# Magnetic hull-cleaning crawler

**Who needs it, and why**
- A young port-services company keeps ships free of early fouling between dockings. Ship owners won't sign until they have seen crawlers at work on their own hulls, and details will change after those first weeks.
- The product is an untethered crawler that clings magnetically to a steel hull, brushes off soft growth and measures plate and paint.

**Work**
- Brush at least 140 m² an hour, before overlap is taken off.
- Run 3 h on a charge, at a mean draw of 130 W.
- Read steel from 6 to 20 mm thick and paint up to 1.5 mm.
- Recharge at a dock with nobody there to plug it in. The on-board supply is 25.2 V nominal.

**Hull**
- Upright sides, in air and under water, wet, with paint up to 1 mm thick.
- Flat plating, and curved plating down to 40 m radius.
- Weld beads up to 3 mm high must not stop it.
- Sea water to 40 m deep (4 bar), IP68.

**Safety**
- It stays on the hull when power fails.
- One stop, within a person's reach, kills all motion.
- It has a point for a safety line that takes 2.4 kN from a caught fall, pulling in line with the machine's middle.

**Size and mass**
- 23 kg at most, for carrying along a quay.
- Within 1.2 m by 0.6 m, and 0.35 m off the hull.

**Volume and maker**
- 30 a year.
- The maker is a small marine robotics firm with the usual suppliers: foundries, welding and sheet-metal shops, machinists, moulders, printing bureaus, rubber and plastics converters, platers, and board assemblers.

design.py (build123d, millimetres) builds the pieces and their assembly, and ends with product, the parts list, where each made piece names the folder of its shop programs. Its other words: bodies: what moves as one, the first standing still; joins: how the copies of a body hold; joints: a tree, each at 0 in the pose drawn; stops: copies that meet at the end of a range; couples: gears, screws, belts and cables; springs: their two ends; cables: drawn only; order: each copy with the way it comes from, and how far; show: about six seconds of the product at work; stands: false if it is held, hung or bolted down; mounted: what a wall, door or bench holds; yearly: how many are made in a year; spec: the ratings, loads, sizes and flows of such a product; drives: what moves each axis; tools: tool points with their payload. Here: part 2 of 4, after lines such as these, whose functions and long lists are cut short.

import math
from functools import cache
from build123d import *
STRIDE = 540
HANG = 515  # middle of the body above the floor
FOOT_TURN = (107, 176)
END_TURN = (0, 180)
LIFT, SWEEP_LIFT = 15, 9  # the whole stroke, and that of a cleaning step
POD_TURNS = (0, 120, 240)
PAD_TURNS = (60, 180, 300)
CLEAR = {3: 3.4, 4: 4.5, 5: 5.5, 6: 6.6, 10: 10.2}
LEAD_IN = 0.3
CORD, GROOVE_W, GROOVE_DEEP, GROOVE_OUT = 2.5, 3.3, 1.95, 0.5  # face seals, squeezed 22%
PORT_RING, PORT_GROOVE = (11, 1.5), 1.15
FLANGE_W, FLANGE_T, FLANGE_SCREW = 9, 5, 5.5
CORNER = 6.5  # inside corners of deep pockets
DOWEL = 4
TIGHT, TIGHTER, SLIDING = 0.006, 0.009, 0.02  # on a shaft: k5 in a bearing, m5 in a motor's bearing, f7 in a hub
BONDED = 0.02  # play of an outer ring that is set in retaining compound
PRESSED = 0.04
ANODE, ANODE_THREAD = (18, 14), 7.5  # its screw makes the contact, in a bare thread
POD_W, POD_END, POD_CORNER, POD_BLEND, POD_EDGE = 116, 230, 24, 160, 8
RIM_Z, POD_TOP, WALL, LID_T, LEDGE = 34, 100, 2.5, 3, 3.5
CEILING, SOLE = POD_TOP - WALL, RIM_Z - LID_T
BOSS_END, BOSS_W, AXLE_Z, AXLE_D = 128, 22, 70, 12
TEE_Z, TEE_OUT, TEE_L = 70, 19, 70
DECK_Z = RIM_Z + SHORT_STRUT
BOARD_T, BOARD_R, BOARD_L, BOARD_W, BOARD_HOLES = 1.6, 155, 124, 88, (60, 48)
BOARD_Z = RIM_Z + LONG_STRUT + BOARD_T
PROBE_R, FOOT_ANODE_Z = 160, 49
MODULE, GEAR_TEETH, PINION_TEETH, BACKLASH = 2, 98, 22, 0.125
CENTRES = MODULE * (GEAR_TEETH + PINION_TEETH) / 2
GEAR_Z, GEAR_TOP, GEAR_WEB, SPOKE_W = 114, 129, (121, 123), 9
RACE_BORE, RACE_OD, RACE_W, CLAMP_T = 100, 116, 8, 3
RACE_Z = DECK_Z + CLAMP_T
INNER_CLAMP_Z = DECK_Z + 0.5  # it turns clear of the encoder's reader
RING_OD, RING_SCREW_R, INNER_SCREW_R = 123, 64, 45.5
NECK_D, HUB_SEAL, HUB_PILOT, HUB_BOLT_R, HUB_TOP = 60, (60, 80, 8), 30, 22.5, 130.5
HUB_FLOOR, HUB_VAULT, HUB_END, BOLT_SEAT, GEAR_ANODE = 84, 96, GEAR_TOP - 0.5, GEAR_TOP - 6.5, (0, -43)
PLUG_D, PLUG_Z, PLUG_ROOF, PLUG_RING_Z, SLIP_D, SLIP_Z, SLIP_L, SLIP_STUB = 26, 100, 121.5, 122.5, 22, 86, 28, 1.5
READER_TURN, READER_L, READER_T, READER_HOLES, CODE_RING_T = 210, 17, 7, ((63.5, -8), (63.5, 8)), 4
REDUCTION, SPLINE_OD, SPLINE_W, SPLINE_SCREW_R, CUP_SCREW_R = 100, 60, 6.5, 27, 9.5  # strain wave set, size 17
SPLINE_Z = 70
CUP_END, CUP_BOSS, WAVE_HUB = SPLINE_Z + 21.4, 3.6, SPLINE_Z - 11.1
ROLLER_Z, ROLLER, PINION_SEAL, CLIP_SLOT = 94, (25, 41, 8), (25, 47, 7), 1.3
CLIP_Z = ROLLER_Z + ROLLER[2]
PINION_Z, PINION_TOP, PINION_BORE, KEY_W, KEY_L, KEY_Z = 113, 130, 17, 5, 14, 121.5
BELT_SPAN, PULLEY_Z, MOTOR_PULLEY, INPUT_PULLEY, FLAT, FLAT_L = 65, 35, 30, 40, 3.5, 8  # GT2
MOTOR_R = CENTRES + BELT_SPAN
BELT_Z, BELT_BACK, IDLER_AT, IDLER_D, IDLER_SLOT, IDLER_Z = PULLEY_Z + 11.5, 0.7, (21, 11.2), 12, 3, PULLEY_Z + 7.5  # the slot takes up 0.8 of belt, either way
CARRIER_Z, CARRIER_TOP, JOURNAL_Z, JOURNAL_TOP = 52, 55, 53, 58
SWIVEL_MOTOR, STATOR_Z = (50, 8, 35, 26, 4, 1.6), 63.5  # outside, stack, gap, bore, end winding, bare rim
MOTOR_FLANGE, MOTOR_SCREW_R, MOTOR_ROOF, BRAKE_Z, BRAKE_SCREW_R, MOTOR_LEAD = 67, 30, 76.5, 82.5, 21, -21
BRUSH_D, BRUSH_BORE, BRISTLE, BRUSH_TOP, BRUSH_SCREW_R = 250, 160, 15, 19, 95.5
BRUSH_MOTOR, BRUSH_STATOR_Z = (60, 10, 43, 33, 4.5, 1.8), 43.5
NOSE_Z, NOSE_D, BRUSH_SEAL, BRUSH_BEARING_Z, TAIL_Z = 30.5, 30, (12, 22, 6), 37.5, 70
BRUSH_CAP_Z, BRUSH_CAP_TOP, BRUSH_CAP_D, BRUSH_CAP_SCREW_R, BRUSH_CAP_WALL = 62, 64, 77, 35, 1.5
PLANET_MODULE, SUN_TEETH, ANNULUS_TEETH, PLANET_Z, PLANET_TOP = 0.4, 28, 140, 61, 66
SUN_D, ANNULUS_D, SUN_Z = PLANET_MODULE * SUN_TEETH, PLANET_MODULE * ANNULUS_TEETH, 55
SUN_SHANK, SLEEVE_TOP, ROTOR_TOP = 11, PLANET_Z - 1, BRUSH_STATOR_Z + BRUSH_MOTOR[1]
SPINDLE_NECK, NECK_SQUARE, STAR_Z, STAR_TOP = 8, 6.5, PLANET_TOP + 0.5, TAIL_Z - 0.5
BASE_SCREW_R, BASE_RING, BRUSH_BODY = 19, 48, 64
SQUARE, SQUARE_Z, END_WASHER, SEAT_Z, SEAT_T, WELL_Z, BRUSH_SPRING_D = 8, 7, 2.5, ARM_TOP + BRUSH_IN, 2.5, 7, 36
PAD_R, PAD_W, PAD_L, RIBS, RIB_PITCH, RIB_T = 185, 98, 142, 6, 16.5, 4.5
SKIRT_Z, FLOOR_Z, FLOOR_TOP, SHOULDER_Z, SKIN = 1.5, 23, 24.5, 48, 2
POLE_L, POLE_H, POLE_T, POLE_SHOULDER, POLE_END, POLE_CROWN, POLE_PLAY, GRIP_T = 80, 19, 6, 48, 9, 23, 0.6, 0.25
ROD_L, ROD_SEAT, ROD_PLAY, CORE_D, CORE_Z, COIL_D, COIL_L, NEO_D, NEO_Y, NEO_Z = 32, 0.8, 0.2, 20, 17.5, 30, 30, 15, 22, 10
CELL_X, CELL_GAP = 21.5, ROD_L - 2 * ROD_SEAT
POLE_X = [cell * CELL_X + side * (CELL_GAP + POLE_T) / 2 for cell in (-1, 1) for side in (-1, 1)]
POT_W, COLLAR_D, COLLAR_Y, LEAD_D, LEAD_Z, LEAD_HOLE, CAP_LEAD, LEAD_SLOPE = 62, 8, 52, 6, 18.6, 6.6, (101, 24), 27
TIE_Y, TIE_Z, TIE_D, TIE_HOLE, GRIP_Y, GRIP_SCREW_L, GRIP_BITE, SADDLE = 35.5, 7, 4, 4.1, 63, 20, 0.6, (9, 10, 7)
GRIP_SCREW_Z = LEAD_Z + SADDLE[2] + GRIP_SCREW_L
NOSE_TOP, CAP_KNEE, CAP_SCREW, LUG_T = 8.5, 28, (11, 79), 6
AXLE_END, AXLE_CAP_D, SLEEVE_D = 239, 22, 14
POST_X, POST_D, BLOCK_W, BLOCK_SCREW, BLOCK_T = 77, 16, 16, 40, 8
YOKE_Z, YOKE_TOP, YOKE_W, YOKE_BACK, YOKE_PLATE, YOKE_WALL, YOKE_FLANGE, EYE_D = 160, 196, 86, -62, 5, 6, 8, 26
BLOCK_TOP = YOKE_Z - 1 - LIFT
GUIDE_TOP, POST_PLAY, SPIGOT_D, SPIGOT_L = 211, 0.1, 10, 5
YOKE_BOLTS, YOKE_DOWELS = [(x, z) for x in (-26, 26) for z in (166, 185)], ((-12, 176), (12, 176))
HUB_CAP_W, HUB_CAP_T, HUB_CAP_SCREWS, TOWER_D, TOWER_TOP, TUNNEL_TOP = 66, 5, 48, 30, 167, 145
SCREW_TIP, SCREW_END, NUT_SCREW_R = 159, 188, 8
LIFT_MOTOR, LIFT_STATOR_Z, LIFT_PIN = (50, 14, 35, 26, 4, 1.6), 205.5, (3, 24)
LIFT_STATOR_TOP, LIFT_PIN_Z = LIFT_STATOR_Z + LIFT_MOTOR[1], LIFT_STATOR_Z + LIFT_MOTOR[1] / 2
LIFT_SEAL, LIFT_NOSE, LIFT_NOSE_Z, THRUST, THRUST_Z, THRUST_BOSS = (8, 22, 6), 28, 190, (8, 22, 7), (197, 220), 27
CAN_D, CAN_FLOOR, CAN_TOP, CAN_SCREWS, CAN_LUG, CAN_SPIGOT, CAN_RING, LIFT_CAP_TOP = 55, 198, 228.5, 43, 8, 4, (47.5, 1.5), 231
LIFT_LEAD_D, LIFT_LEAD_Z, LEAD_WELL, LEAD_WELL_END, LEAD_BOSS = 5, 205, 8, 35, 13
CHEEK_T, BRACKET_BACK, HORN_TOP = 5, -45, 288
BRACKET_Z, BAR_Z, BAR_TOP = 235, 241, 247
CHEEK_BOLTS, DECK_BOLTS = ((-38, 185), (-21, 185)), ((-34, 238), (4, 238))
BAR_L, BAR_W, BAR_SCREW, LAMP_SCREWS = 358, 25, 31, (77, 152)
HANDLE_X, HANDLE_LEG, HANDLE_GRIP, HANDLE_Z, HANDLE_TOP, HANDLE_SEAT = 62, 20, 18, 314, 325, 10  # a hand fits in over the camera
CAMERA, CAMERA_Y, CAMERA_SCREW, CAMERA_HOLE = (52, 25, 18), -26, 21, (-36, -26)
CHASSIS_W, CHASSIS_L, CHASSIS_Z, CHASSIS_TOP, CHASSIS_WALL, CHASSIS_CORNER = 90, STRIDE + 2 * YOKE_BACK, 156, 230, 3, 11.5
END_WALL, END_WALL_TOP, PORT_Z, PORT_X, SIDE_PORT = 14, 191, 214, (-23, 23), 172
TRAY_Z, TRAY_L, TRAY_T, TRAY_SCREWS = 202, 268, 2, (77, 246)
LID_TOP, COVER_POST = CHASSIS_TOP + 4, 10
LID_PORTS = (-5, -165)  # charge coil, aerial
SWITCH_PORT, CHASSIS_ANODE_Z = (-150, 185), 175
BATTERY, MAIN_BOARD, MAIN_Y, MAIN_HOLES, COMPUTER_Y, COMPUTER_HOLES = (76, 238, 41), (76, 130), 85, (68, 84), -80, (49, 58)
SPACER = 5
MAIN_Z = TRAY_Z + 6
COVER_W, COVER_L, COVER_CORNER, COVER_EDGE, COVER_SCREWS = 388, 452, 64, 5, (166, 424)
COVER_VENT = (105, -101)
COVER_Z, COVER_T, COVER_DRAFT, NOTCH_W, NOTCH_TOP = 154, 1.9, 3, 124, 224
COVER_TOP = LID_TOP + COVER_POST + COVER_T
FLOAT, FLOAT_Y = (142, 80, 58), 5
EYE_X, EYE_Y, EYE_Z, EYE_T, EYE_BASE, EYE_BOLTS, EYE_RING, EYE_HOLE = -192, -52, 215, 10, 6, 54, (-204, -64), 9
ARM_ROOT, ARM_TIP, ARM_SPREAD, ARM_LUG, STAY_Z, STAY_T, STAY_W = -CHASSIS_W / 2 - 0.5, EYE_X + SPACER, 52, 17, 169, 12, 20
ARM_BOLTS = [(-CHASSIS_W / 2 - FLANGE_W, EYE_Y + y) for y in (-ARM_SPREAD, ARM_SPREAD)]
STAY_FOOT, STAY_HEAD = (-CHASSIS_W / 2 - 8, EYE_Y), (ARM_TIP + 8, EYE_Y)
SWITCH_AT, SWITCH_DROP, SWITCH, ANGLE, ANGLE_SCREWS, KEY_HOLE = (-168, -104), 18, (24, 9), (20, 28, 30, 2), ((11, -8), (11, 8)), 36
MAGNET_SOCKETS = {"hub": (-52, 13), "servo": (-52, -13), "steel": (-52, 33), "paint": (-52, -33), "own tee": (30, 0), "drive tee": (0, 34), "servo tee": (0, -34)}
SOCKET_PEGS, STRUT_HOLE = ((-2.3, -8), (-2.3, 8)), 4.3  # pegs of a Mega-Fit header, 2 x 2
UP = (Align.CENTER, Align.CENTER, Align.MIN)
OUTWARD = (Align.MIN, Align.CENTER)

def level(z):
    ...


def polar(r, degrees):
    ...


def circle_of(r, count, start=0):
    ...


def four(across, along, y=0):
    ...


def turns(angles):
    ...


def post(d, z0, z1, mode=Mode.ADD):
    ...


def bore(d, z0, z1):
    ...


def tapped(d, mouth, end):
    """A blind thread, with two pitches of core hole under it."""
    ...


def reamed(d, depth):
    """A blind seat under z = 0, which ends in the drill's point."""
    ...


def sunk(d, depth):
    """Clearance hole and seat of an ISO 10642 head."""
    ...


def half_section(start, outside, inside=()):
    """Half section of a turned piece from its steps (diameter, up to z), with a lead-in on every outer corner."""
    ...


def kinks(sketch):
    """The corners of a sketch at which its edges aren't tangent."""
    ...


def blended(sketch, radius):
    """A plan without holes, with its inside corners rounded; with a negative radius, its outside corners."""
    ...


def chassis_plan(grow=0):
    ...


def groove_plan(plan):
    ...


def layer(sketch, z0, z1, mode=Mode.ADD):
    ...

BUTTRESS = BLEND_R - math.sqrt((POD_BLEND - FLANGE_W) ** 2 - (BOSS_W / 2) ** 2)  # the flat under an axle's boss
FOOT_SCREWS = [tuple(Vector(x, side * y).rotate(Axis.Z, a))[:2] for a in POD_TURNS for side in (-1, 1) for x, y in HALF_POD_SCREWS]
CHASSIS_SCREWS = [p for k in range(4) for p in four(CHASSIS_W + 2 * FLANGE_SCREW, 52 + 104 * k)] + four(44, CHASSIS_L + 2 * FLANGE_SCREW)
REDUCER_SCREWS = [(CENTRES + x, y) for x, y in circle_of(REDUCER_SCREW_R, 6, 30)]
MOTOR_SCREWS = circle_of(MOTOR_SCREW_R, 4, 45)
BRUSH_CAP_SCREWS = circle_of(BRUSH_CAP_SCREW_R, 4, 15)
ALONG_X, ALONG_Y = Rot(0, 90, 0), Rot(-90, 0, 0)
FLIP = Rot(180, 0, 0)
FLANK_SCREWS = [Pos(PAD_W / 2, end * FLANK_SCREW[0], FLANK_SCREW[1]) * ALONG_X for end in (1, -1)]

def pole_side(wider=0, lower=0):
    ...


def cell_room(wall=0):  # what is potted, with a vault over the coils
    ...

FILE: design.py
# ================================================================ lift, bracket and bar
def make_post_block():
    with BuildPart() as block:
        with BuildSketch(level(GEAR_TOP)) as plan:
            SlotCenterToCenter(2 * BLOCK_SCREW, BLOCK_W, rotation=90)
            Circle(EYE_D / 2)
            fillet(kinks(plan), CORNER)
        extrude(amount=BLOCK_TOP - GEAR_TOP)
        with Locations((0, -BLOCK_SCREW - 2, GEAR_TOP + BLOCK_T), (0, BLOCK_SCREW + 2, GEAR_TOP + BLOCK_T)):
            Box(EYE_D, 20, LIFT, align=UP, mode=Mode.SUBTRACT)
        bore(POST_D, GEAR_TOP, BLOCK_TOP)
        bore(POST_D + 4, GEAR_TOP, GEAR_TOP + 2)  # the post's head
        with Locations((0, -BLOCK_SCREW), (0, BLOCK_SCREW)):
            bore(CLEAR[5], GEAR_TOP, BLOCK_TOP)
    return block.part


def make_lift_post():  # its spigot locates it in the gear and carries the swivel's torque
    with BuildPart() as pillar:
        revolve(half_section(GEAR_TOP - SPIGOT_L, [(SPIGOT_D - SLIDING, GEAR_TOP), (POST_D + 3, GEAR_TOP + 2), (POST_D + PRESSED, BLOCK_TOP), (POST_D - POST_PLAY, GUIDE_TOP + 1)]), Axis.Z)
        tapped(6, GUIDE_TOP + 1, GUIDE_TOP - 11)
    return pillar.part


def make_hub_cap():
    with BuildPart() as cap:
        with BuildSketch(level(GEAR_TOP)):
            RectangleRounded(HUB_CAP_W, HUB_CAP_W, 13)
        extrude(amount=HUB_CAP_T)
        post(TOWER_D, GEAR_TOP, TOWER_TOP)
        with BuildSketch(level(GEAR_TOP)):  # room for the elbow and its cable
            Circle(10.5)
            Rectangle(13, HUB_CAP_W, align=(Align.CENTER, Align.MIN))
        extrude(amount=TUNNEL_TOP - GEAR_TOP, mode=Mode.SUBTRACT)
        bore(HUB_PILOT, GEAR_TOP, HUB_TOP + 0.1)
        bore(10.4, GEAR_TOP, TOWER_TOP)
        with Locations(*circle_of(NUT_SCREW_R, 4, 45)):
            tapped(3, TOWER_TOP, TOWER_TOP - 8)
        with Locations(*four(HUB_CAP_SCREWS, HUB_CAP_SCREWS)):
            bore(CLEAR[4], GEAR_TOP, GEAR_TOP + HUB_CAP_T)
    return cap.part


def make_yoke():
    front = 11.5
    with BuildPart() as yoke:
        with BuildSketch(level(YOKE_Z)) as plan:
            with Locations((0, YOKE_BACK)):
                Rectangle(YOKE_W, front - YOKE_BACK, align=(Align.CENTER, Align.MIN))
            Rectangle(2 * POST_X, 9)
            with Locations((-POST_X, 0), (POST_X, 0)):
                Circle(EYE_D / 2)
            fillet([v for v in kinks(plan) if abs(v.Y) < 5], CORNER)
        extrude(amount=GUIDE_TOP - YOKE_Z)
        with Locations((0, 0, YOKE_TOP)):  # the two guides stand higher than the plate
            Box(2 * POST_X - EYE_D - 2, 2 * POST_X, GUIDE_TOP - YOKE_TOP, align=UP, mode=Mode.SUBTRACT)
        with BuildSketch(level(YOKE_Z)), Locations((0, YOKE_BACK + YOKE_FLANGE)):
            RectangleRounded(YOKE_W - 2 * YOKE_WALL, YOKE_W, CORNER, align=(Align.CENTER, Align.MIN))
        extrude(amount=YOKE_TOP - YOKE_PLATE - YOKE_Z, mode=Mode.SUBTRACT)
        with BuildSketch(level(YOKE_TOP)) as shelf:
            Rectangle(YOKE_W - 2 * YOKE_WALL, 2 * front)
            RectangleRounded(CAN_SCREWS + CAN_LUG, CAN_SCREWS + CAN_LUG, CAN_LUG / 2)
            fillet([v for v in kinks(shelf) if abs(v.X) < CAN_D / 2], CORNER)
        extrude(amount=-YOKE_PLATE)
        bore(LIFT_NOSE, YOKE_Z, YOKE_TOP)
        with Locations(*four(CAN_SCREWS, CAN_SCREWS)):
            bore(3, YOKE_Z, YOKE_TOP)
        with BuildSketch(level(YOKE_TOP)), Locations((0, -38)):  # lightening
            SlotOverall(54, 18)
        extrude(amount=-YOKE_PLATE, mode=Mode.SUBTRACT)
        with Locations((-POST_X, 0), (POST_X, 0)):
            bore(POST_D + 2, YOKE_Z, GUIDE_TOP)
        chamfer(yoke.edges().filter_by(GeomType.CIRCLE).filter_by(lambda e: e.is_closed and abs(2 * e.radius - POST_D - 2) < 0.01), LEAD_IN)
        for spots, d in ((YOKE_BOLTS, CLEAR[5]), (YOKE_DOWELS, DOWEL + 0.1)):
            with Locations(*(Pos(x, YOKE_BACK, z) * ALONG_Y for x, z in spots)):
                bore(d, 0, YOKE_FLANGE)
        with Locations(*(Pos(0, y, z) * ALONG_X for y, z in CHEEK_BOLTS)):
            bore(4, -YOKE_W / 2, YOKE_W / 2)
    return yoke.part


def make_lift_can():  # keeps the sea from the lift's motor
    with BuildSketch() as wall:
        Circle(CAN_D / 2)
        for screw in four(CAN_SCREWS, CAN_SCREWS)[:2]:  # each screw clamps an ear of the cap on a lug that stands on the yoke
            SlotCenterPoint((0, 0), screw, CAN_LUG)
    with BuildSketch() as plan:
        add(wall.sketch)
        Rectangle(LEAD_BOSS, LEAD_WELL_END, align=(Align.CENTER, Align.MAX))
    with BuildPart() as housing:
        layer(blended(plan, CORNER), YOKE_TOP, LIFT_LEAD_Z + LEAD_BOSS / 2)
        layer(blended(wall, CORNER), YOKE_TOP, CAN_TOP)
        with Locations(*four(CAN_SCREWS, CAN_SCREWS)):
            bore(CLEAR[3], YOKE_TOP, CAN_TOP)
        post(LIFT_NOSE - 0.1, LIFT_NOSE_Z, YOKE_TOP)
        bore(LIFT_MOTOR[0] + 0.05, LIFT_STATOR_Z, CAN_TOP)
        bore(LIFT_MOTOR[0] - LIFT_MOTOR[5], CAN_FLOOR, CAN_TOP)
        post(THRUST_BOSS, CAN_FLOOR, THRUST_Z[0] + THRUST[2] - 1)
        bore(THRUST[1] + BONDED, THRUST_Z[0], CAN_TOP)
        bore(THRUST[1] - 4, LIFT_NOSE_Z, CAN_TOP)
        bore(LIFT_SEAL[1], LIFT_NOSE_Z, LIFT_NOSE_Z + LIFT_SEAL[2])
        mouths = ((LIFT_MOTOR[0], CAN_TOP), (THRUST[1], THRUST_Z[0] + THRUST[2] - 1), (LIFT_SEAL[1], LIFT_NOSE_Z))
        chamfer([e for e in housing.edges().filter_by(GeomType.CIRCLE) if (round(2 * e.radius), round(e.arc_center.Z, 2)) in mouths], 0.5)
    return housing.part


def make_lift_housing():  # the motor's lead is potted in the boss
    with BuildPart() as housing:
        add(make_lift_can())
        with Locations(Pos(0, 0, LIFT_LEAD_Z) * ALONG_Y):
            bore(LEAD_WELL, -LEAD_WELL_END, -THRUST_BOSS / 2 - 1)
    return housing.part


def make_lift_cap():
    spigot, seat = CAN_TOP - CAN_SPIGOT, THRUST_Z[1] + THRUST[2]
    with BuildPart() as cap:
        with BuildSketch(level(CAN_TOP)) as plan:
            Circle(CAN_D / 2)
            for screw in four(CAN_SCREWS, CAN_SCREWS)[:2]:
                SlotCenterPoint((0, 0), screw, CAN_LUG)
            fillet(kinks(plan), 3.5)
        extrude(amount=LIFT_CAP_TOP - CAN_TOP)
        revolve(half_section(THRUST_Z[1] + 1, [(THRUST_BOSS, spigot), (LIFT_MOTOR[0], spigot + 1), (LIFT_MOTOR[0] - 2 * PORT_GROOVE, CAN_TOP - 1), (LIFT_MOTOR[0], CAN_TOP + 1)],
                             [(THRUST[1] + BONDED, seat), (THRUST[1] - 4, CAN_TOP + 1)]), Axis.Z)
        with BuildSketch(level(spigot)):
            Circle(LIFT_MOTOR[0] / 2 - 3)
            Circle(THRUST_BOSS / 2, mode=Mode.SUBTRACT)
        extrude(amount=CAN_SPIGOT - 1, mode=Mode.SUBTRACT)
        with Locations(*four(CAN_SCREWS, CAN_SCREWS)):
            bore(CLEAR[3], CAN_TOP, LIFT_CAP_TOP)
    return cap.part


def make_lift_hub():  # carries the magnets, and passes the screw's thrust to the two bearings
    with BuildPart() as hub:
        revolve(half_section(THRUST_Z[0] + THRUST[2], [(12, LIFT_STATOR_Z - 1), (28, LIFT_STATOR_Z), (LIFT_MOTOR[3] - 0.04, LIFT_STATOR_TOP), (12, THRUST_Z[1])],
                             [(THRUST[0] + BONDED, THRUST_Z[1])]), Axis.Z)
        with Locations(Pos(0, 0, LIFT_PIN_Z) * ALONG_X):
            bore(LIFT_PIN[0], -CAN_D, CAN_D)
    return hub.part


def make_cheek():
    with BuildPart() as cheek:
        with BuildSketch(Plane.YZ) as side:
            Polygon((BRACKET_BACK, 178), (-14, 178), (-14, 198), (BAR_W / 2, 228), (BAR_W / 2, BAR_Z), (-22, BAR_Z), (BRACKET_BACK + 8, HORN_TOP), (BRACKET_BACK, HORN_TOP), align=None)
            fillet(side.vertices(), 3)
            for spots, d in ((CHEEK_BOLTS, CLEAR[4]), (DECK_BOLTS, CLEAR[3]), ([(-26, 218)], 22)):
                with Locations(*spots):
                    Circle(d / 2, mode=Mode.SUBTRACT)
        extrude(amount=CHEEK_T / 2, both=True)
    return cheek.part


def make_deck():
    with BuildPart() as deck:
        with Locations((0, BRACKET_BACK, BRACKET_Z)):
            Box(YOKE_W, BAR_W / 2 - BRACKET_BACK, BAR_Z - BRACKET_Z, align=(Align.CENTER, Align.MIN, Align.MIN))
            Box(YOKE_W, 6, 15, align=(Align.CENTER, Align.MIN, Align.MIN))
        for spots, d in (([(-BAR_SCREW, -5), (BAR_SCREW, -5)], 4), ([(-CAMERA_SCREW, CAMERA_Y), (CAMERA_SCREW, CAMERA_Y)], 3), ([CAMERA_HOLE], 8)):
            with Locations(*spots):
                bore(d, BRACKET_Z, BAR_Z)
        for side in (-1, 1):
            with Locations(*(Pos(side * YOKE_W / 2, y, z) * Rot(0, side * 90, 0) for y, z in DECK_BOLTS)):
                tapped(3, 0, -8)
    return deck.part


def make_cross_bar():
    with BuildPart() as bar:
        with BuildSketch(level(BAR_Z)) as plan:
            Rectangle(BAR_L, BAR_W)
            fillet(plan.vertices().group_by(Axis.Y)[0], 12)
            fillet(plan.vertices().group_by(Axis.Y)[-1], 3)
        extrude(amount=BAR_TOP - BAR_Z)
        with Locations((-BAR_SCREW, -5, BAR_TOP), (BAR_SCREW, -5, BAR_TOP)):
            sunk(4, BAR_TOP - BAR_Z)
        with Locations(*((side * x, 0) for side in (-1, 1) for x in (CAMERA_SCREW, *LAMP_SCREWS))):
            bore(3, BAR_Z, BAR_TOP)
        with Locations((-HANDLE_X, 0), (HANDLE_X, 0)):
            bore(5, BAR_Z, BAR_TOP)
    return bar.part


def make_handle():  # its screws go down through the legs
    with BuildPart() as handle:
        with Locations(Pos(0, 0, HANDLE_Z) * ALONG_X):
            post(HANDLE_GRIP, -HANDLE_X, HANDLE_X)
        with Locations((-HANDLE_X, 0), (HANDLE_X, 0)):
            post(HANDLE_LEG, BAR_TOP, HANDLE_TOP)
        chamfer(handle.edges().group_by(Axis.Z)[-1], 1)
        with Locations((-HANDLE_X, 0), (HANDLE_X, 0)):
            bore(CLEAR[5], BAR_TOP, HANDLE_TOP)
            bore(9.5, BAR_TOP + HANDLE_SEAT, HANDLE_TOP)
    return handle.part


# ================================================================ body
END_PORTS = [Pos(x, YOKE_BACK, z) * ALONG_Y for x, z in ((0, LIFT_LEAD_Z), *((x, PORT_Z) for x in PORT_X))]  # lift, camera, lamps
SIDE_PORTS = [Pos(side * CHASSIS_W / 2, SIDE_PORT - STRIDE / 2, PORT_Z) * Rot(0, side * 90, 0) for side in (1, -1)]
KEY_PORT = Pos(-CHASSIS_W / 2, *SWITCH_PORT) * Rot(0, -90, 0)
KEY_SEAT = Pos(*SWITCH_AT, EYE_Z - SWITCH_DROP) * Rot(0, -90, 0)
SWITCH_SCREWS = [(SWITCH_AT[0] + x, SWITCH_AT[1] + y) for x, y in ANGLE_SCREWS]


def make_chassis():  # beam and pressure housing in one
    bay, corner, berth = CHASSIS_W - 2 * CHASSIS_WALL, CHASSIS_CORNER - CHASSIS_WALL, BATTERY[1] + 1
    end_bay = CHASSIS_L / 2 - END_WALL - TRAY_SCREWS[1] + berth / 2
    with BuildSketch() as rib, Locations((-CHASSIS_W / 2, EYE_Y)):  # takes the stay of the safety eye
        SlotCenterToCenter(-2 * STAY_FOOT[0] - CHASSIS_W, STAY_T)
    with BuildSketch() as lugs, Locations(*ARM_BOLTS):  # take the legs of its arm
        Circle(ARM_LUG / 2)
    with BuildPart() as chassis:
        layer(chassis_plan(), CHASSIS_Z, CHASSIS_TOP)
        for plan, z in ((chassis_plan(), STAY_Z), (chassis_plan(FLANGE_W) + lugs.sketch, CHASSIS_TOP - FLANGE_T)):
            layer(blended(plan + rib.sketch, 10.5), z, CHASSIS_TOP)
        layer(chassis_plan(-CHASSIS_WALL), TRAY_Z, CHASSIS_TOP, Mode.SUBTRACT)
        with BuildSketch(level(END_WALL_TOP)), Locations(*turns(END_TURN)), Locations((0, CHASSIS_L / 2 - CHASSIS_WALL - end_bay / 2)):
            RectangleRounded(bay, end_bay, corner)
        extrude(amount=TRAY_Z - END_WALL_TOP, mode=Mode.SUBTRACT)
        with BuildSketch(level(CHASSIS_Z + CHASSIS_WALL)):
            RectangleRounded(bay, berth, corner)  # the battery lies between four pillars, which carry the tray
            with Locations(*turns(END_TURN)), Locations((0, CHASSIS_L / 2 - END_WALL - end_bay / 2)):
                RectangleRounded(bay, end_bay, corner)
            Rectangle(bay - 22, CHASSIS_L - 2 * END_WALL)
        extrude(amount=CHASSIS_TOP - CHASSIS_Z, mode=Mode.SUBTRACT)
        layer(groove_plan(chassis_plan), CHASSIS_TOP - GROOVE_DEEP, CHASSIS_TOP, Mode.SUBTRACT)
        for spots, d in ((CHASSIS_SCREWS, 3), (ARM_BOLTS, CLEAR[6])):
            with Locations(*spots):
                bore(d, CHASSIS_TOP - FLANGE_T, CHASSIS_TOP)
        with Locations(*four(*TRAY_SCREWS)):
            tapped(3, TRAY_Z, TRAY_Z - 8)
        with Locations(STAY_FOOT):
            tapped(6, STAY_Z, STAY_Z + 15)
        with Locations(*turns(END_TURN)):
            with Locations(*(Pos(x, CHASSIS_L / 2, z) * ALONG_Y for x, z in YOKE_BOLTS)):
                tapped(5, 0, -9.5)
            with Locations(*(Pos(x, CHASSIS_L / 2, z) * ALONG_Y for x, z in YOKE_DOWELS)):
                reamed(DOWEL, 6)
            with Locations(Pos(CHASSIS_W / 2, TRAY_SCREWS[1] / 2, CHASSIS_ANODE_Z) * ALONG_X):
                tapped(4, 0, -ANODE_THREAD)
            with Locations((0, STRIDE / 2)), Locations(*END_PORTS, *SIDE_PORTS):
                bore(CLEAR[10], 0, -CHASSIS_WALL)
        with Locations(KEY_PORT):
            bore(CLEAR[10], 0, -CHASSIS_WALL)
    return chassis.part


def make_chassis_lid():
    with BuildPart() as lid:
        with BuildSketch(level(CHASSIS_TOP)) as plan:
            add(chassis_plan(FLANGE_W))
            for root, tip in zip(four(CHASSIS_W, CHASSIS_L - 34), four(*COVER_SCREWS)):  # ears that carry the cover
                SlotCenterPoint(root, tip, 14)
            with Locations(*ARM_BOLTS):
                Circle(ARM_LUG / 2)
            fillet(kinks(plan), 4)
        extrude(amount=LID_TOP - CHASSIS_TOP)
        for spots, d in ((CHASSIS_SCREWS, CLEAR[3]), (ARM_BOLTS, CLEAR[6]), (four(*COVER_SCREWS), 4), ([(0, y) for y in LID_PORTS], CLEAR[10])):
            with Locations(*spots):
                bore(d, CHASSIS_TOP, LID_TOP)
    return lid.part


BOARD_POSTS = four(*MAIN_HOLES, MAIN_Y) + four(*COMPUTER_HOLES, COMPUTER_Y)


def make_tray():  # holds the battery down and carries the boards
    with BuildPart() as tray:
        with BuildSketch(level(TRAY_Z)):
            RectangleRounded(CHASSIS_W - 2 * CHASSIS_WALL - 0.6, TRAY_L, 3)
            with Locations((0, -80), (0, 0), (0, 80)):
                RectangleRounded(56, 44, 8, mode=Mode.SUBTRACT)
        extrude(amount=TRAY_T)
        for spots, d in ((four(*TRAY_SCREWS), CLEAR[3]), (BOARD_POSTS, 4.2)):
            with Locations(*spots):
                bore(d, TRAY_Z, TRAY_Z + TRAY_T)
    return tray.part


def cover_body(inset, skirt=0):
    """The cover as a solid, less inset all round; the forming tool has a skirt below the trim line."""
    with BuildPart() as body:
        for z in (COVER_Z - skirt, COVER_TOP - inset):
            less = inset + (z - COVER_Z) * math.tan(math.radians(COVER_DRAFT))
            with BuildSketch(level(z)):
                RectangleRounded(COVER_W - 2 * less, COVER_L - 2 * less, COVER_CORNER - less)
        loft(ruled=True)
        fillet(body.edges().group_by(Axis.Z)[-1], COVER_EDGE - inset)
    return body.part


EYE_HOLES = [Pos(EYE_X, EYE_Y + side * EYE_BOLTS / 2, EYE_Z + EYE_T / 2) * Rot(0, -90, 0) for side in (-1, 1)]


def make_cover():
    with BuildPart() as cover:
        add(cover_body(0))
        add(cover_body(COVER_T), mode=Mode.SUBTRACT)
        with Locations((0, 0, COVER_Z)):  # for the yokes and cables
            Box(NOTCH_W, COVER_L + 2, NOTCH_TOP - COVER_Z, align=UP, mode=Mode.SUBTRACT)
        with BuildSketch(level(COVER_TOP)), Locations(*four(*COVER_SCREWS), COVER_VENT):
            Circle(2.5)
        extrude(amount=-COVER_T, mode=Mode.SUBTRACT)
        with Locations(*EYE_HOLES):
            bore(12, -8, 2)
        with Locations(KEY_SEAT):  # the stop key is pulled from the flank, far from gears and feet
            bore(KEY_HOLE, 0, KEY_HOLE)
    return cover.part


def make_eye_arm():  # its two legs and the stay are a tripod
    half = [(ARM_TIP + 16, EYE_BOLTS / 2 - 11), (ARM_ROOT, ARM_SPREAD - 5), (ARM_ROOT, ARM_SPREAD + 9),
            (ARM_TIP + 22, EYE_BOLTS / 2 + 5.5), (ARM_TIP, EYE_BOLTS / 2 + 5.5)]
    with BuildPart() as arm:
        with BuildSketch(level(EYE_Z)) as plan:
            with Locations((0, EYE_Y)):
                Polygon(*half, *((x, -y) for x, y in half[::-1]), align=None)
            fillet(plan.vertices().group_by(Axis.X)[1], 10)  # the crotch between the legs
            SlotCenterPoint(SWITCH_SCREWS[1], SWITCH_SCREWS[0], 8)  # lug for the key switch
            fillet(kinks(plan), 1)
        extrude(amount=EYE_T)
        for spots, d in ((ARM_BOLTS, 6), ([STAY_HEAD], CLEAR[6]), (SWITCH_SCREWS, 3)):
            with Locations(*spots):
                bore(d, EYE_Z, EYE_Z + EYE_T)
        with Locations(*EYE_HOLES):
            tapped(5, -SPACER, -SPACER - 11.5)
    return arm.part


def make_eye_stay():
    with BuildPart() as stay:
        with BuildSketch(Plane.XZ.offset(-EYE_Y)) as side:
            Polygon((ARM_ROOT, STAY_Z - STAY_T), (ARM_ROOT, STAY_Z), (ARM_ROOT - 15, STAY_Z), (ARM_TIP + 18, EYE_Z), (ARM_TIP, EYE_Z), (ARM_TIP, EYE_Z - STAY_T),
                    (ARM_TIP + 16, EYE_Z - STAY_T), (ARM_ROOT - 17, STAY_Z - STAY_T), align=None)
            fillet(side.vertices(), 1)
        extrude(amount=STAY_W / 2, both=True)
        with Locations(STAY_FOOT):
            bore(CLEAR[6], STAY_Z - STAY_T, STAY_Z)
        with Locations(STAY_HEAD):
            bore(6, EYE_Z - STAY_T, EYE_Z)
    return stay.part


def make_switch_bracket():
    wide, long, high, wall = ANGLE
    with BuildPart() as bracket:
        Box(wide, long, wall, align=(*OUTWARD, Align.MIN))
        Box(wall, long, high, align=(*OUTWARD, Align.MIN))
        with Locations(*ANGLE_SCREWS):
            bore(CLEAR[3], 0, wall)
        with Locations(Pos(0, 0, SWITCH_DROP) * ALONG_X):
            bore(CLEAR[10], 0, wall)
    return bracket.part


def make_safety_eye():
    with BuildPart() as eye:
        with BuildSketch(level(EYE_Z)) as plan:
            with Locations((EYE_X - EYE_BASE / 2, EYE_Y)):
                Rectangle(EYE_BASE, EYE_BOLTS + 11)
            with Locations(EYE_RING):
                Circle(9)
            Polygon((EYE_X, EYE_Y + 21), (EYE_X - EYE_BASE - 2, EYE_Y + 19), (EYE_RING[0] - 6, EYE_RING[1]), (EYE_X, EYE_RING[1] - 10), align=None)
            fillet(kinks(plan), 0.8)
            with Locations(EYE_RING):
                Circle(EYE_HOLE / 2, mode=Mode.SUBTRACT)
        extrude(amount=EYE_T)
        with Locations(*EYE_HOLES):
            bore(CLEAR[5], 0, EYE_BASE)
    return eye.part


def make_float():  # it also backs the cover's long side
    with BuildPart() as block:
        Box(*FLOAT, align=UP)
    return block.part


def make_board(size, holes, d):
    with BuildPart() as board:
        with BuildSketch():
            RectangleRounded(*size, 4)
            with Locations(*four(*holes)):
                Circle(d / 2, mode=Mode.SUBTRACT)
        extrude(amount=BOARD_T)
    return board.part


def make_magnet_board():
    with BuildPart() as board:
        add(make_board((BOARD_L, BOARD_W), BOARD_HOLES, STRUT_HOLE))
        with Locations(*(Plane(spot, x_dir=spot).location for name, spot in MAGNET_SOCKETS.items() if "tee" in name)), Locations(*SOCKET_PEGS):
            bore(3, 0, BOARD_T)
    return board.part


def make_main_board():
    return make_board(MAIN_BOARD, MAIN_HOLES, 3.2)


# ================================================================ standard parts
KEY_AF = {3: 2.5, 4: 3, 5: 4, 6: 5}
CAP_HEAD = {3: 5.5, 4: 7, 5: 8.5, 6: 10}


def hexagon(af, z0, z1, mode=Mode.ADD):
    with BuildSketch() as flats:
        RegularPolygon(af / 2, 6, major_radius=False)
    layer(flats.sketch, z0, z1, mode)


@cache
def make_screw(standard, d, length):
    with BuildPart() as screw:
        post(d, -length, 0)
        if standard == "ISO4762":
            post(CAP_HEAD[d], 0, d)
            hexagon(KEY_AF[d], 0.45 * d, d, Mode.SUBTRACT)
        elif standard == "ISO7380":
            with BuildSketch(Plane.XZ):
                with BuildLine():
                    Polyline((0.95 * d, 0.08 * d), (0.95 * d, 0), (0, 0), (0, 0.55 * d), (0.4 * d, 0.55 * d))
                    RadiusArc((0.4 * d, 0.55 * d), (0.95 * d, 0.08 * d), d)
                make_face()
            revolve(axis=Axis.Z)
            hexagon(0.62 * d, 0.2 * d, d, Mode.SUBTRACT)
        else:
            if standard == "ISO10642":
                Cone(d / 2, 1.12 * d, 0.62 * d, align=(Align.CENTER, Align.CENTER, Align.MAX))
            hexagon(d / 2, -0.4 * d, 0, Mode.SUBTRACT)
    return screw.part


@cache
def make_ring(inside, outside, width):
    with BuildPart() as ring:
        post(outside, 0, width)
        if inside:
            bore(inside, 0, width)
    return ring.part


def make_sunk_ring(inside, outside, length):
    """An insert, which hangs under z = 0."""
    with BuildPart() as ring:
        post(outside, -length, 0)
        bore(inside, -length, 0)
    return ring.part


def make_clip(inside, outside, thick, gap):
    with BuildPart() as ring:
        add(make_ring(inside, outside, thick))
        Box(outside, gap, thick, align=(*OUTWARD, Align.MIN), mode=Mode.SUBTRACT)
    return ring.part


def make_race(inside, outside, width):
    with BuildPart() as race:
        revolve(half_section(0, [(outside, width)], [(inside, width)]), Axis.Z)
    return race.part


def make_balls():
    circle = (RACE_BORE + RACE_OD) / 2
    with BuildPart() as balls:
        post(circle + 1.4, RACE_W / 2 - 0.8, RACE_W / 2 + 3)
        bore(circle - 1.4, 0, RACE_W)
        with Locations((0, 0, RACE_W / 2)), PolarLocations(circle / 2, 24):
            Sphere(2)
    return balls.part


def make_hub_race(inside, outside):
    with BuildPart() as race:
        add(make_race(inside, outside, RACE_W))
        with Locations((0, 0, RACE_W / 2)):
            Torus((RACE_BORE + RACE_OD) / 4, 2.05, mode=Mode.SUBTRACT)
    return race.part


def make_nut(d, af, height):
    with BuildPart() as nut:
        hexagon(af, 0, height)
        bore(d, 0, height)
    return nut.part


def make_standoff(d, af, length, stud):
    with BuildPart() as standoff:
        hexagon(af, 0, length)
        post(d, -stud, 0)
        bore(d, length - 8, length)
    return standoff.part


def make_o_ring(inside, cord=CORD):
    with BuildPart() as ring:
        Torus((inside + cord) / 2, cord / 2)
    return ring.part


def make_cord(plan):
    path = plan(GROOVE_OUT).wire()
    with BuildPart() as cord:
        with BuildSketch(Plane(path @ 0, x_dir=(0, 0, 1), z_dir=path % 0)):
            Circle(CORD / 2)
        sweep(path=path)
    return cord.part


def make_shaft_seal(d, outside, width):
    """DIN 3760, its open side at +z toward the sea."""
    r, room = d / 2, (outside - d) / 2
    case = [(0.93, 0), (1, 0.1), (1, 0.9), (0.93, 1), (0.76, 1), (0.72, 0.28)]
    lips = [(0.3, 0.28), (0.3, 0.56), (0.4, 0.66), (0.3, 0.95), (0.23, 0.95), (0, 0.72), (0.2, 0.28), (0, 0.1), (0, 0.04), (0.22, 0)]
    with BuildPart() as seal:
        with BuildSketch(Plane.XZ):
            Polygon(*((r + a * room, b * width) for a, b in case), *((r + a * width, b * width) for a, b in lips), align=None)
        revolve(axis=Axis.Z)
    return seal.part


def make_end_washer():
    with BuildPart() as washer:
        post(12, -END_WASHER, 0)
        sunk(4, END_WASHER)
    return washer.part


def make_key():
    with BuildPart() as key:
        with BuildSketch():
            SlotOverall(KEY_L, KEY_W)
        extrude(amount=KEY_W)
    return key.part


def make_grommet():
    with BuildPart() as grommet:
        revolve(half_section(-1.5, [(9.2, 0), (8, BAR_Z - BRACKET_Z), (11, BAR_Z - BRACKET_Z + 1.5)], [(4, BAR_Z - BRACKET_Z + 1.5)]), Axis.Z)
    return grommet.part


def make_bush():
    with BuildPart() as bush:
        revolve(half_section(-11, [(POST_D + 2, 0), (24, 1)], [(POST_D, 1)]), Axis.Z)
    return bush.part


# ================================================================ bought units
def make_stator(outside, stack, gap, *_):
    with BuildPart() as stator:
        post(outside, 0, stack)
        bore(gap, 0, stack)
        with PolarLocations(gap / 2, 18):
            Box(2.4, 1.2, stack, align=UP, mode=Mode.SUBTRACT)
    return stator.part

def make_windings(outside, stack, gap, _, tall, rim):
    with BuildPart() as windings:
        for z0, z1 in ((-tall, 0), (stack, stack + tall + 2.5)):  # the Hall board lies on the upper one
            post(outside - 2 * rim, z0, z1)
            bore(gap + 2.6, z0, z1)
        chamfer(windings.edges().group_by(Axis.Z)[0], 1)
    return windings.part


def make_rotor(_, stack, gap, hole, *__):
    return make_ring(hole, gap - 1.2, stack)


def make_circular_spline():
    with BuildPart() as spline:
        revolve(half_section(SPLINE_Z - SPLINE_W, [(SPLINE_OD, SPLINE_Z)], [(43.3, SPLINE_Z)]), Axis.Z)
        with Locations(*circle_of(SPLINE_SCREW_R, 12, 15)):
            bore(3.5, SPLINE_Z - SPLINE_W, SPLINE_Z)
    return spline.part


def make_flexspline():
    mouth = SPLINE_Z - SPLINE_W
    with BuildPart() as cup:
        with BuildSketch(Plane.XZ):
            Polygon((21.45, mouth), (21.45, SPLINE_Z), (21.2, SPLINE_Z + 0.5), (21.2, CUP_END - 2), (19.4, CUP_END - 0.3), (13.6, CUP_END - 0.3), (13.6, CUP_END), (5.5, CUP_END),
                    (5.5, CUP_END - CUP_BOSS), (13.6, CUP_END - CUP_BOSS), (13.6, CUP_END - 0.8), (19.1, CUP_END - 0.8), (20.65, CUP_END - 2.3), (20.65, mouth), align=None)
        revolve(axis=Axis.Z)
        with Locations(*circle_of(CUP_SCREW_R, 6)):
            bore(3.5, CUP_END - CUP_BOSS, CUP_END)
    return cup.part


def make_wave_generator():
    with BuildPart() as plug:
        post(41, SPLINE_Z - SPLINE_W + 0.3, SPLINE_Z)
        post(18.8, WAVE_HUB, SPLINE_Z)
        bore(8, WAVE_HUB, SPLINE_Z)
        with Locations(*turns((0, 90))), Locations(Pos(0, 0, WAVE_HUB + 2.3) * ALONG_X):
            bore(3, 0, 10)
    return plug.part


def make_sun_gear():  # the planetary's teeth aren't drawn
    with BuildPart() as sun:
        revolve(half_section(SUN_Z, [(SUN_SHANK + PRESSED, SLEEVE_TOP), (SUN_D + 2 * PLANET_MODULE, PLANET_Z - 0.3), (SUN_D - 0.2, PLANET_TOP)], [(SPINDLE_NECK + 0.4, PLANET_TOP)]), Axis.Z)
    return sun.part


def make_planet_carrier():
    orbit = (SUN_D + ANNULUS_D) / 4
    with BuildPart() as star:
        with BuildSketch(level(STAR_Z)):
            Circle(8)
            with PolarLocations(orbit / 2, 3):
                SlotCenterToCenter(orbit, 9)
            Rectangle(NECK_SQUARE + 0.05, NECK_SQUARE + 0.05, mode=Mode.SUBTRACT)
        extrude(amount=STAR_TOP - STAR_Z)
        with PolarLocations(orbit, 3):
            post(5, PLANET_TOP, STAR_Z)
            post(2 * orbit - SUN_D - 0.4, PLANET_Z, PLANET_TOP)
    return star.part


def pulley_radius(teeth):
    return teeth / math.pi - 0.25


def make_pulley(teeth, hub):
    with BuildPart() as pulley:
        r = pulley_radius(teeth)
        revolve(half_section(0, [(hub, 7), (2 * r + 3, 8), (2 * r, 15), (2 * r + 3, 16)], [(8, 16)]), Axis.Z)
        with Locations((0, 0, 8)), PolarLocations(r, teeth):
            Box(1.5, 1.2, 7, align=UP, mode=Mode.SUBTRACT)
        with Locations(Pos(0, 0, 3.5) * ALONG_X):
            bore(4, 0, hub)
    return pulley.part


def make_belt():  # its teeth aren't drawn
    wheels = [(Vector(0, 0), pulley_radius(INPUT_PULLEY)), (Vector(BELT_SPAN, 0), pulley_radius(MOTOR_PULLEY)), (Vector(IDLER_AT), -IDLER_D / 2 - BELT_BACK)]
    leaves = [math.degrees(math.atan2((b - a).Y, (b - a).X) - math.acos((ra - rb) / (b - a).length)) for (a, ra), (b, rb) in zip(wheels, wheels[1:] + wheels)]
    with BuildPart() as belt:
        for back, mode in ((BELT_BACK, Mode.ADD), (0, Mode.SUBTRACT)):
            with BuildSketch():
                with BuildLine():
                    arcs = [CenterArc(centre, abs(r + back), leaves[k - 1] + 180 * (r < 0), (leaves[k] - leaves[k - 1]) % math.copysign(360, r)) for k, (centre, r) in enumerate(wheels)]
                    for a, b in zip(arcs, arcs[1:] + arcs):
                        Line(a @ 1, b @ 0)
                make_face()
            extrude(amount=3, both=True, mode=mode)
    return belt.part


def make_brake():
    with BuildPart() as brake:
        revolve(half_section(0, [(48, 14)], [(15, 2.5), (35, 5.5), (15, 14)]), Axis.Z)
        with PolarLocations(BRAKE_SCREW_R, 3):
            bore(CLEAR[3], 0, 2.5)
            with Locations((1, 0, 2.5)):
                Box(8, 7, 12, align=UP, mode=Mode.SUBTRACT)
    return brake.part


def make_brake_disc():
    with BuildPart() as disc:
        post(14, 0.5, 12)
        post(34, 2.7, 5.3)
        with BuildSketch():
            Circle(4)
            with Locations((FLAT, 0)):
                Rectangle(2, 8, align=OUTWARD, mode=Mode.SUBTRACT)
        extrude(amount=12, mode=Mode.SUBTRACT)
    return disc.part


def make_slip_ring():
    with BuildPart() as case:
        post(SLIP_D, 0, SLIP_L)
        bore(8.2, 0, 20)
    return case.part


def make_code_ring():
    with BuildPart() as ring:
        post(RACE_BORE, -CODE_RING_T, 0)
        bore(82, -CODE_RING_T, 0)
        with Locations(*circle_of(INNER_SCREW_R, 6)):
            sunk(3, CODE_RING_T)
    return ring.part


def make_reader():
    with BuildPart() as reader:
        with BuildSketch(), Locations((RACE_BORE / 2 + 0.3, 0)):
            RectangleRounded(READER_L, 24, 1.5, align=OUTWARD)
        extrude(amount=READER_T)
        with Locations(*READER_HOLES):
            bore(CLEAR[3], 0, READER_T)
    return reader.part


def make_brush():
    with BuildPart() as brush:
        post(BRUSH_D, BRISTLE, BRUSH_TOP)
        bore(BRUSH_BORE, BRISTLE, BRUSH_TOP)
        with Locations(*(p for r in (88, 103, 118) for p in circle_of(r, 36, 5))):
            post(9, 0, BRISTLE)
        with Locations(*circle_of(BRUSH_SCREW_R, 3)):
            bore(CLEAR[3], BRISTLE, BRUSH_TOP)
    return brush.part


def make_potting():
    with BuildPart() as resin:
        add(cell_room())
        with Locations(*BOTH_ENDS), Locations(Pos(0, 0, LEAD_Z) * ALONG_Y):  # collars round the leads' jackets
            post(COLLAR_D, 0, COLLAR_Y)
            bore(LEAD_D, TIE_Y, COLLAR_Y)
        for x in POLE_X:
            extrude(Pos(x, 0, 0) * pole_side(), amount=POLE_T / 2, both=True, mode=Mode.SUBTRACT)
        for places, d in ((WOUND_CORES, COIL_D), (PLAIN_CORES, NEO_D)):
            with Locations(*places):
                bore(d, ROD_SEAT, ROD_L - ROD_SEAT)
    return resin.part


def make_bulkhead(d, height):
    """A sealed unit on an M10 x 1 stem, with a groove for its O-ring under the head."""
    with BuildPart() as unit:
        revolve(half_section(-8.5, [(10, 0), (d, height)]), Axis.Z)
        with BuildSketch():
            Circle(sum(PORT_RING) / 2 + 1)
            Circle(sum(PORT_RING) / 2 - 1, mode=Mode.SUBTRACT)
        extrude(amount=PORT_GROOVE, mode=Mode.SUBTRACT)
        bore(7, -8.5, 0)
    return unit.part


def make_gland():
    with BuildPart() as gland:
        add(make_bulkhead(16, 14))
        bore(LIFT_LEAD_D, 0, 14)
    return gland.part


def make_key_switch():
    with BuildPart() as switch:
        revolve(half_section(-8.5, [(10, 0), SWITCH]), Axis.Z)
    return switch.part


def make_stop_key():
    with BuildPart() as key:
        revolve(half_section(SWITCH[1] - 5, [(KEY_HOLE - 6, SWITCH[1] + 4)]), Axis.Z)
        bore(SWITCH[0] + 0.4, 0, SWITCH[1])
        with BuildSketch(Plane.YZ) as grip, Locations((0, SWITCH[1] + 8)):
            RectangleRounded(KEY_HOLE - 10, 13, 2)
            with Locations((0, 2)):  # for a lanyard
                Circle(2, mode=Mode.SUBTRACT)
        extrude(grip.sketch, amount=2, both=True)
    return key.part


def make_elbow():
    with BuildPart() as elbow:
        add(make_bulkhead(18, 13))
        with Locations(Pos(0, 0, 7) * ALONG_Y):
            post(10.5, 0, 24)
    return elbow.part


def make_tee():
    with BuildPart() as tee:
        add(make_bulkhead(20, TEE_OUT + 9))
        with Locations(Pos(0, 0, TEE_OUT) * ALONG_Y):
            post(15, -TEE_L / 2, TEE_L / 2)
        chamfer([e for e in tee.edges() if abs(abs(e.center().Y) - TEE_L / 2) < 0.01], 2.5)
    return tee.part


def make_coupler():
    with BuildPart() as coupler:
        revolve(half_section(-8, [(9.5, 8)], [(6.4, 8)]), Axis.Z)
    return coupler.part


def make_lift_spindle():  # the cross hole is drilled through the lift hub
    with BuildPart() as spindle:
        revolve(half_section(SCREW_TIP, [(THRUST[0], THRUST_Z[1] + THRUST[2])]), Axis.Z)
        with Locations(Pos(0, 0, LIFT_PIN_Z) * ALONG_X):
            bore(LIFT_PIN[0], -THRUST[0], THRUST[0])
    return spindle.part


def make_lift_nut():
    with BuildPart() as nut:
        revolve(half_section(-10, [(10.2, 0), (22, 3.5), (10.2, 5)], [(8.1, 5)]), Axis.Z)
        with Locations(*circle_of(NUT_SCREW_R, 4, 45)):
            bore(3.5, 0, 3.5)
    return nut.part


def make_camera():
    wide, deep, high = CAMERA
    with BuildPart() as camera:
        with BuildSketch():
            RectangleRounded(wide, deep, 3)
        extrude(amount=high)
        chamfer(camera.edges().group_by(Axis.Z)[-1], 1.5)
        with Locations((-CAMERA_SCREW, 0), (CAMERA_SCREW, 0)):
            bore(CLEAR[3], 0, high)
            bore(6, high - 3.5, high)
        with Locations(Pos(0, deep / 2, 11) * ALONG_Y):  # window
            bore(9, -1, 0)
    return camera.part


def make_lamp():
    span = LAMP_SCREWS[1] - LAMP_SCREWS[0]
    with BuildPart() as lamp:
        with BuildSketch():
            RectangleRounded(span + 12, 16, 3)
        extrude(amount=6.5)
        with Locations((-span / 2, 0), (span / 2, 0)):
            bore(CLEAR[3], 0, 6.5)
    return lamp.part


def make_block(wide, long, high, corner=3):
    with BuildPart() as block:
        with BuildSketch():
            RectangleRounded(wide, long, corner)
        extrude(amount=high)
    return block.part


def make_module(size, holes, d, parts):
    """A bought board with its larger parts (x, y, wide, long, high)."""
    with BuildPart() as module:
        add(make_board(size, holes, d))
        for x, y, *box in parts:
            with Locations((x, y, BOARD_T)):
                Box(*box, align=UP)
    return module.part


def make_servo_drive():
    return make_module((104, 70), BOARD_HOLES, STRUT_HOLE, [(0, 0, 40, 50, 9), (-44, 0, 9, 62, 10), (44, 0, 9, 62, 10)])


def make_computer():
    return make_module((56, 85), COMPUTER_HOLES, 3.2, [(0, 0, 40, 46, 8), (0, 38, 44, 6, 6), (0, -38, 44, 6, 6)])


# ================================================================ where things stand
HULL = Pos(0, 0, HANG) * Rot(90, 0, 0)
ENDS = [HULL * Rot(0, 0, a) * Pos(0, STRIDE / 2, 0) for a in END_TURN]
FEET = [end * Rot(0, 0, foot - a) for end, foot, a in zip(ENDS, FOOT_TURN, END_TURN)]
SPOKES = [foot * turn for foot in FEET for turn in turns(PAD_TURNS)]
PADS = [spoke * Pos(PAD_R, 0, 0) for spoke in SPOKES]
REDUCERS = [foot * Pos(CENTRES, 0, 0) for foot in FEET]
MOTORS = [foot * Pos(MOTOR_R, 0, 0) for foot in FEET]
PINIONS = [place * Rot(0, 0, (180 + (foot - a) * GEAR_TEETH) / PINION_TEETH) for place, foot, a in zip(REDUCERS, FOOT_TURN, END_TURN)]
BODY = [HULL]


def at(z, spots=((0, 0),), turn=Location()):
    return [Pos(x, y, z) * turn for x, y in spots]


def under(z, spots=((0, 0),)):
    return at(z, spots, FLIP)


def on(frames, places=(Location(),)):
    return [frame * place for frame in frames for place in places]


BOTH_ENDS = turns((0, 180))
AXLE = Pos(0, 0, AXLE_Z) * ALONG_X
POSTS = ((-POST_X, 0), (POST_X, 0))
CAP_SCREWS = ((-CAP_SCREW[0], CAP_SCREW[1]), CAP_SCREW)
BOARDS = [turn * Pos(BOARD_R, 0, BOARD_Z) * FLIP for turn in turns(POD_TURNS[1:])]
TEES = on(turns(POD_TURNS), [Pos(POD_END, 0, TEE_Z) * ALONG_X])
PROBES = under(SOLE, [polar(PROBE_R, a) for a in POD_TURNS[1:]])
TOP_PORTS = at(LID_TOP, [(0, y) for y in LID_PORTS])
CAMERAS = [ENDS[0] * Pos(0, CAMERA_Y, BAR_Z), ENDS[1] * Pos(0, 0, BAR_TOP)]
COUPLER_AT, COUPLER_WAY = (209, 100, 36), (-1, 0.25, -0.48)


def cheek_screws(spots):
    return [Pos(side * (YOKE_W / 2 + CHEEK_T), y, z) * Rot(0, side * 90, 0) for side in (-1, 1) for y, z in spots]


CELLS = [Pos(side * CELL_X, 0, 0) for side in (-1, 1)]
WOUND_CORES = on(CELLS, [Pos(-ROD_L / 2, 0, CORE_Z) * ALONG_X])
PLAIN_CORES = on(CELLS, [Pos(-ROD_L / 2, y, NEO_Z) * ALONG_X for y in (-NEO_Y, NEO_Y)])
IDLERS = on(REDUCERS, at(0, [IDLER_AT]))
CHASSIS_PORTS = on(ENDS, END_PORTS + SIDE_PORTS) + on(BODY, [KEY_PORT])
ANODES = [place for foot, end in zip(FEET, ENDS) for place in (  # three on the foot, one on the gear, one on the chassis
    *on(on([foot], turns(PAD_TURNS)), [Pos(BUTTRESS, 0, FOOT_ANODE_Z) * ALONG_X]), end * Pos(*GEAR_ANODE, GEAR_TOP),
    end * Pos(CHASSIS_W / 2, (TRAY_SCREWS[1] - STRIDE) / 2, CHASSIS_ANODE_Z) * ALONG_X)]

# Screws: standard, thread, length, places. These, the struts and the axles go in with locking compound.
SCREWS = {
    "Foot lid screw": ("ISO7380", 3, 8, on(FEET, under(SOLE, FOOT_SCREWS))),
    "Hub clamp screw": ("ISO10642", 3, 16, on(ENDS, under(INNER_CLAMP_Z - CODE_RING_T, circle_of(INNER_SCREW_R, 6)))),
    "Reader screw": ("ISO7380", 3, 10, on(on(FEET, turns([READER_TURN])), under(DECK_Z - READER_T, READER_HOLES))),
    "Gear bolt": ("ISO4762", 6, 20, on(ENDS, at(BOLT_SEAT, circle_of(HUB_BOLT_R, 8)))),
    "Pinion screw": ("ISO7380", 5, 10, on(PINIONS, at(PINION_TOP + 1))),
    "Cup screw": ("ISO4762", 3, 10, on(PINIONS, under(CUP_END - CUP_BOSS, circle_of(CUP_SCREW_R, 6)))),
    "Spline screw": ("ISO4762", 3, 12, on(REDUCERS, under(SPLINE_Z - SPLINE_W, circle_of(SPLINE_SCREW_R, 12, 15)))),
    "Carrier screw": ("ISO4762", 3, 30, on(FEET, under(CARRIER_Z, REDUCER_SCREWS))),
    "Motor screw": ("ISO4762", 3, 8, on(MOTORS, under(CARRIER_Z, MOTOR_SCREWS))),
    "Brake screw": ("ISO4762", 3, 8, on(MOTORS, at(BRAKE_Z + 2.5, circle_of(BRAKE_SCREW_R, 3)))),
    "Wave set screw": ("ISO4026", 3, 5, on(on(REDUCERS, turns((0, 90))), [Pos(9, 0, WAVE_HUB + 2.3) * ALONG_X])),
    "Input set screw": ("ISO4026", 4, 5, on(REDUCERS, [Pos(FLAT + 5, 0, PULLEY_Z + 3.5) * ALONG_X])),
    "Motor set screw": ("ISO4026", 4, 4, on(MOTORS, [Pos(FLAT + 4, 0, PULLEY_Z + 3.5) * ALONG_X])),
    "Idler screw": ("ISO4762", 3, 16, on(IDLERS, under(IDLER_Z))),
    "Brush housing screw": ("ISO10642", 3, 8, on(FEET, under(SOLE, circle_of(BASE_SCREW_R, 4)))),
    "Brush cap screw": ("ISO7380", 3, 8, on(FEET, at(BRUSH_CAP_TOP, BRUSH_CAP_SCREWS))),
    "Spindle screw": ("ISO10642", 4, 10, on(FEET, under(SQUARE_Z - END_WASHER))),
    "Brush screw": ("ISO7380", 3, 8, on(FEET, under(BRISTLE, circle_of(BRUSH_SCREW_R, 3)))),
    "End cap screw": ("ISO7380", 3, 6, on(on(PADS, BOTH_ENDS), at(SHOULDER_Z, CAP_SCREWS))),
    "Flank screw": ("ISO7380", 3, 6, on(PADS, FLANK_SCREWS)),
    "Cable grip screw": ("ISO7380", 5, GRIP_SCREW_L, on(on(PADS, BOTH_ENDS), at(GRIP_SCREW_Z, [(0, GRIP_Y)]))),
    "Axle screw": ("ISO7380", 6, 10, on(SPOKES, [AXLE * Pos(0, 0, AXLE_END + 3)])),
    "Block screw": ("ISO7380", 5, 16, on(ENDS, at(GEAR_TOP + BLOCK_T, four(2 * POST_X, 2 * BLOCK_SCREW)))),
    "Post screw": ("ISO7380", 6, 12, on(ENDS, at(GUIDE_TOP + 2.6, POSTS))),
    "Hub cap screw": ("ISO7380", 4, 12, on(ENDS, at(GEAR_TOP + HUB_CAP_T, four(HUB_CAP_SCREWS, HUB_CAP_SCREWS)))),
    "Lift nut screw": ("ISO4762", 3, 10, on(ENDS, at(TOWER_TOP + 3.5, circle_of(NUT_SCREW_R, 4, 45)))),
    "Lift motor screw": ("ISO4762", 3, 40, on(ENDS, at(LIFT_CAP_TOP, four(CAN_SCREWS, CAN_SCREWS)))),
    "Yoke bolt": ("ISO4762", 5, 16, on(ENDS, [Pos(x, YOKE_BACK + YOKE_FLANGE, z) * ALONG_Y for x, z in YOKE_BOLTS])),
    "Cheek screw": ("ISO7380", 4, 10, on(ENDS, cheek_screws(CHEEK_BOLTS))),
    "Deck screw": ("ISO7380", 3, 12, on(ENDS, cheek_screws(DECK_BOLTS))),
    "Bar screw": ("ISO10642", 4, 12, on(ENDS, at(BAR_TOP, [(-BAR_SCREW, -5), (BAR_SCREW, -5)]))),
    "Handle screw": ("ISO4762", 5, 16, on(ENDS, at(BAR_TOP + HANDLE_SEAT, [(-HANDLE_X, 0), (HANDLE_X, 0)]))),
    "Lamp screw": ("ISO7380", 3, 12, on(on(ENDS, BOTH_ENDS), under(BAR_Z - 6.5, [(x, 0) for x in LAMP_SCREWS]))),
    "Camera screw": ("ISO4762", 3, 20, on(CAMERAS, at(CAMERA[2] - 3.5, [(-CAMERA_SCREW, 0), (CAMERA_SCREW, 0)]))),
    "Chassis lid screw": ("ISO7380", 3, 8, on(BODY, at(LID_TOP, CHASSIS_SCREWS))),
    "Tray screw": ("ISO7380", 3, 8, on(BODY, at(TRAY_Z + TRAY_T, four(*TRAY_SCREWS)))),
    "Board screw": ("ISO7380", 3, 6, on(BODY, at(MAIN_Z + BOARD_T, BOARD_POSTS))),
    "Cover screw": ("ISO7380", 4, 8, on(BODY, at(COVER_TOP, four(*COVER_SCREWS)))),
    "Arm bolt": ("ISO4762", 6, 18, on(BODY, at(LID_TOP, ARM_BOLTS))),
    "Stay bolt": ("ISO4762", 6, 25, on(BODY, at(EYE_Z + EYE_T, [STAY_HEAD]) + under(STAY_Z - STAY_T, [STAY_FOOT]))),
    "Eye screw": ("ISO4762", 5, 20, on(on(BODY, EYE_HOLES), at(EYE_BASE))),
    "Switch screw": ("ISO7380", 3, 8, on(BODY, under(EYE_Z - ANGLE[3], SWITCH_SCREWS))),
    "Anode screw": ("ISO7380", 4, 20, on(ANODES, at(ANODE[1]))),
}

PLACES = {
    **{name: row[3] for name, row in SCREWS.items()},
    **dict.fromkeys(("Foot housing", "Foot lid", "Lid spider", "Outer clamp", "Drive carrier", "Brush housing", "Brush cap", "Brush spindle", "Spring seat", "Brush carrier", "Brush"), FEET),
    **dict.fromkeys(("Rotor sleeve", "Sun gear", "Planet carrier"), FEET),
    **dict.fromkeys(("Hub", "Hub plug", "Inner clamp", "Gear", "Hub cap", "Yoke", "Lift housing", "Lift cap", "Lift hub", "Lift spindle", "Deck", "Cross bar", "Handle"), ENDS),
    **dict.fromkeys(("Pinion", "Pinion shaft", "Flexspline"), PINIONS),
    **dict.fromkeys(("Reducer housing", "Circular spline", "Wave generator", "Input shaft"), REDUCERS),
    **dict.fromkeys(("Motor housing", "Motor shaft"), MOTORS),
    **dict.fromkeys(("Chassis", "Chassis lid", "Tray", "Cover", "Eye arm", "Eye stay", "Safety eye"), BODY),
    **dict.fromkeys(("Hub bearing outer", "Hub bearing inner", "Hub bearing balls"), on(FEET, at(RACE_Z))),
    **dict.fromkeys(("Pinion bearing outer", "Pinion bearing inner"), on(REDUCERS, at(ROLLER_Z))),
    **dict.fromkeys(("Pilot bearing outer", "Pilot bearing inner"), on(REDUCERS, at(CUP_END - 3))),
    **dict.fromkeys(("Input bearing outer", "Input bearing inner"), on(REDUCERS, at(JOURNAL_Z))),
    **dict.fromkeys(("Motor bearing outer", "Motor bearing inner"), on(MOTORS, at(JOURNAL_Z) + at(MOTOR_ROOF))),
    **dict.fromkeys(("Spindle bearing outer", "Spindle bearing inner"), on(FEET, at(BRUSH_BEARING_Z))),
    **dict.fromkeys(("Sleeve bearing outer", "Sleeve bearing inner"), on(FEET, at(BRUSH_STATOR_Z) + at(ROTOR_TOP - 5))),
    **dict.fromkeys(("Tail bearing outer", "Tail bearing inner"), on(FEET, at(TAIL_Z))),
    **dict.fromkeys(("Lift bearing outer", "Lift bearing inner"), on(ENDS, [Pos(0, 0, z) for z in THRUST_Z])),
    **dict.fromkeys(("Lift stator", "Lift windings", "Lift rotor"), on(ENDS, under(LIFT_STATOR_TOP))),
    **dict.fromkeys(("Key switch", "Stop key"), on(BODY, [KEY_SEAT])),
    **dict.fromkeys(("Swivel stator", "Swivel windings", "Swivel rotor"), on(MOTORS, under(STATOR_Z + SWIVEL_MOTOR[1]))),
    **dict.fromkeys(("Brush stator", "Brush windings", "Brush rotor"), on(FEET, at(BRUSH_STATOR_Z))),
    **dict.fromkeys(("Brake", "Brake disc"), on(MOTORS, at(BRAKE_Z))),
    **dict.fromkeys(("Bore clip", "Shaft clip"), on(REDUCERS, at(CLIP_Z))),
    "Wave clip": on(REDUCERS, at(SPLINE_Z)),
    "Foot cord": on(FEET, at(RIM_Z + GROOVE_DEEP / 2)),
    "Hub seal": on(FEET, at(POD_TOP - HUB_SEAL[2])),
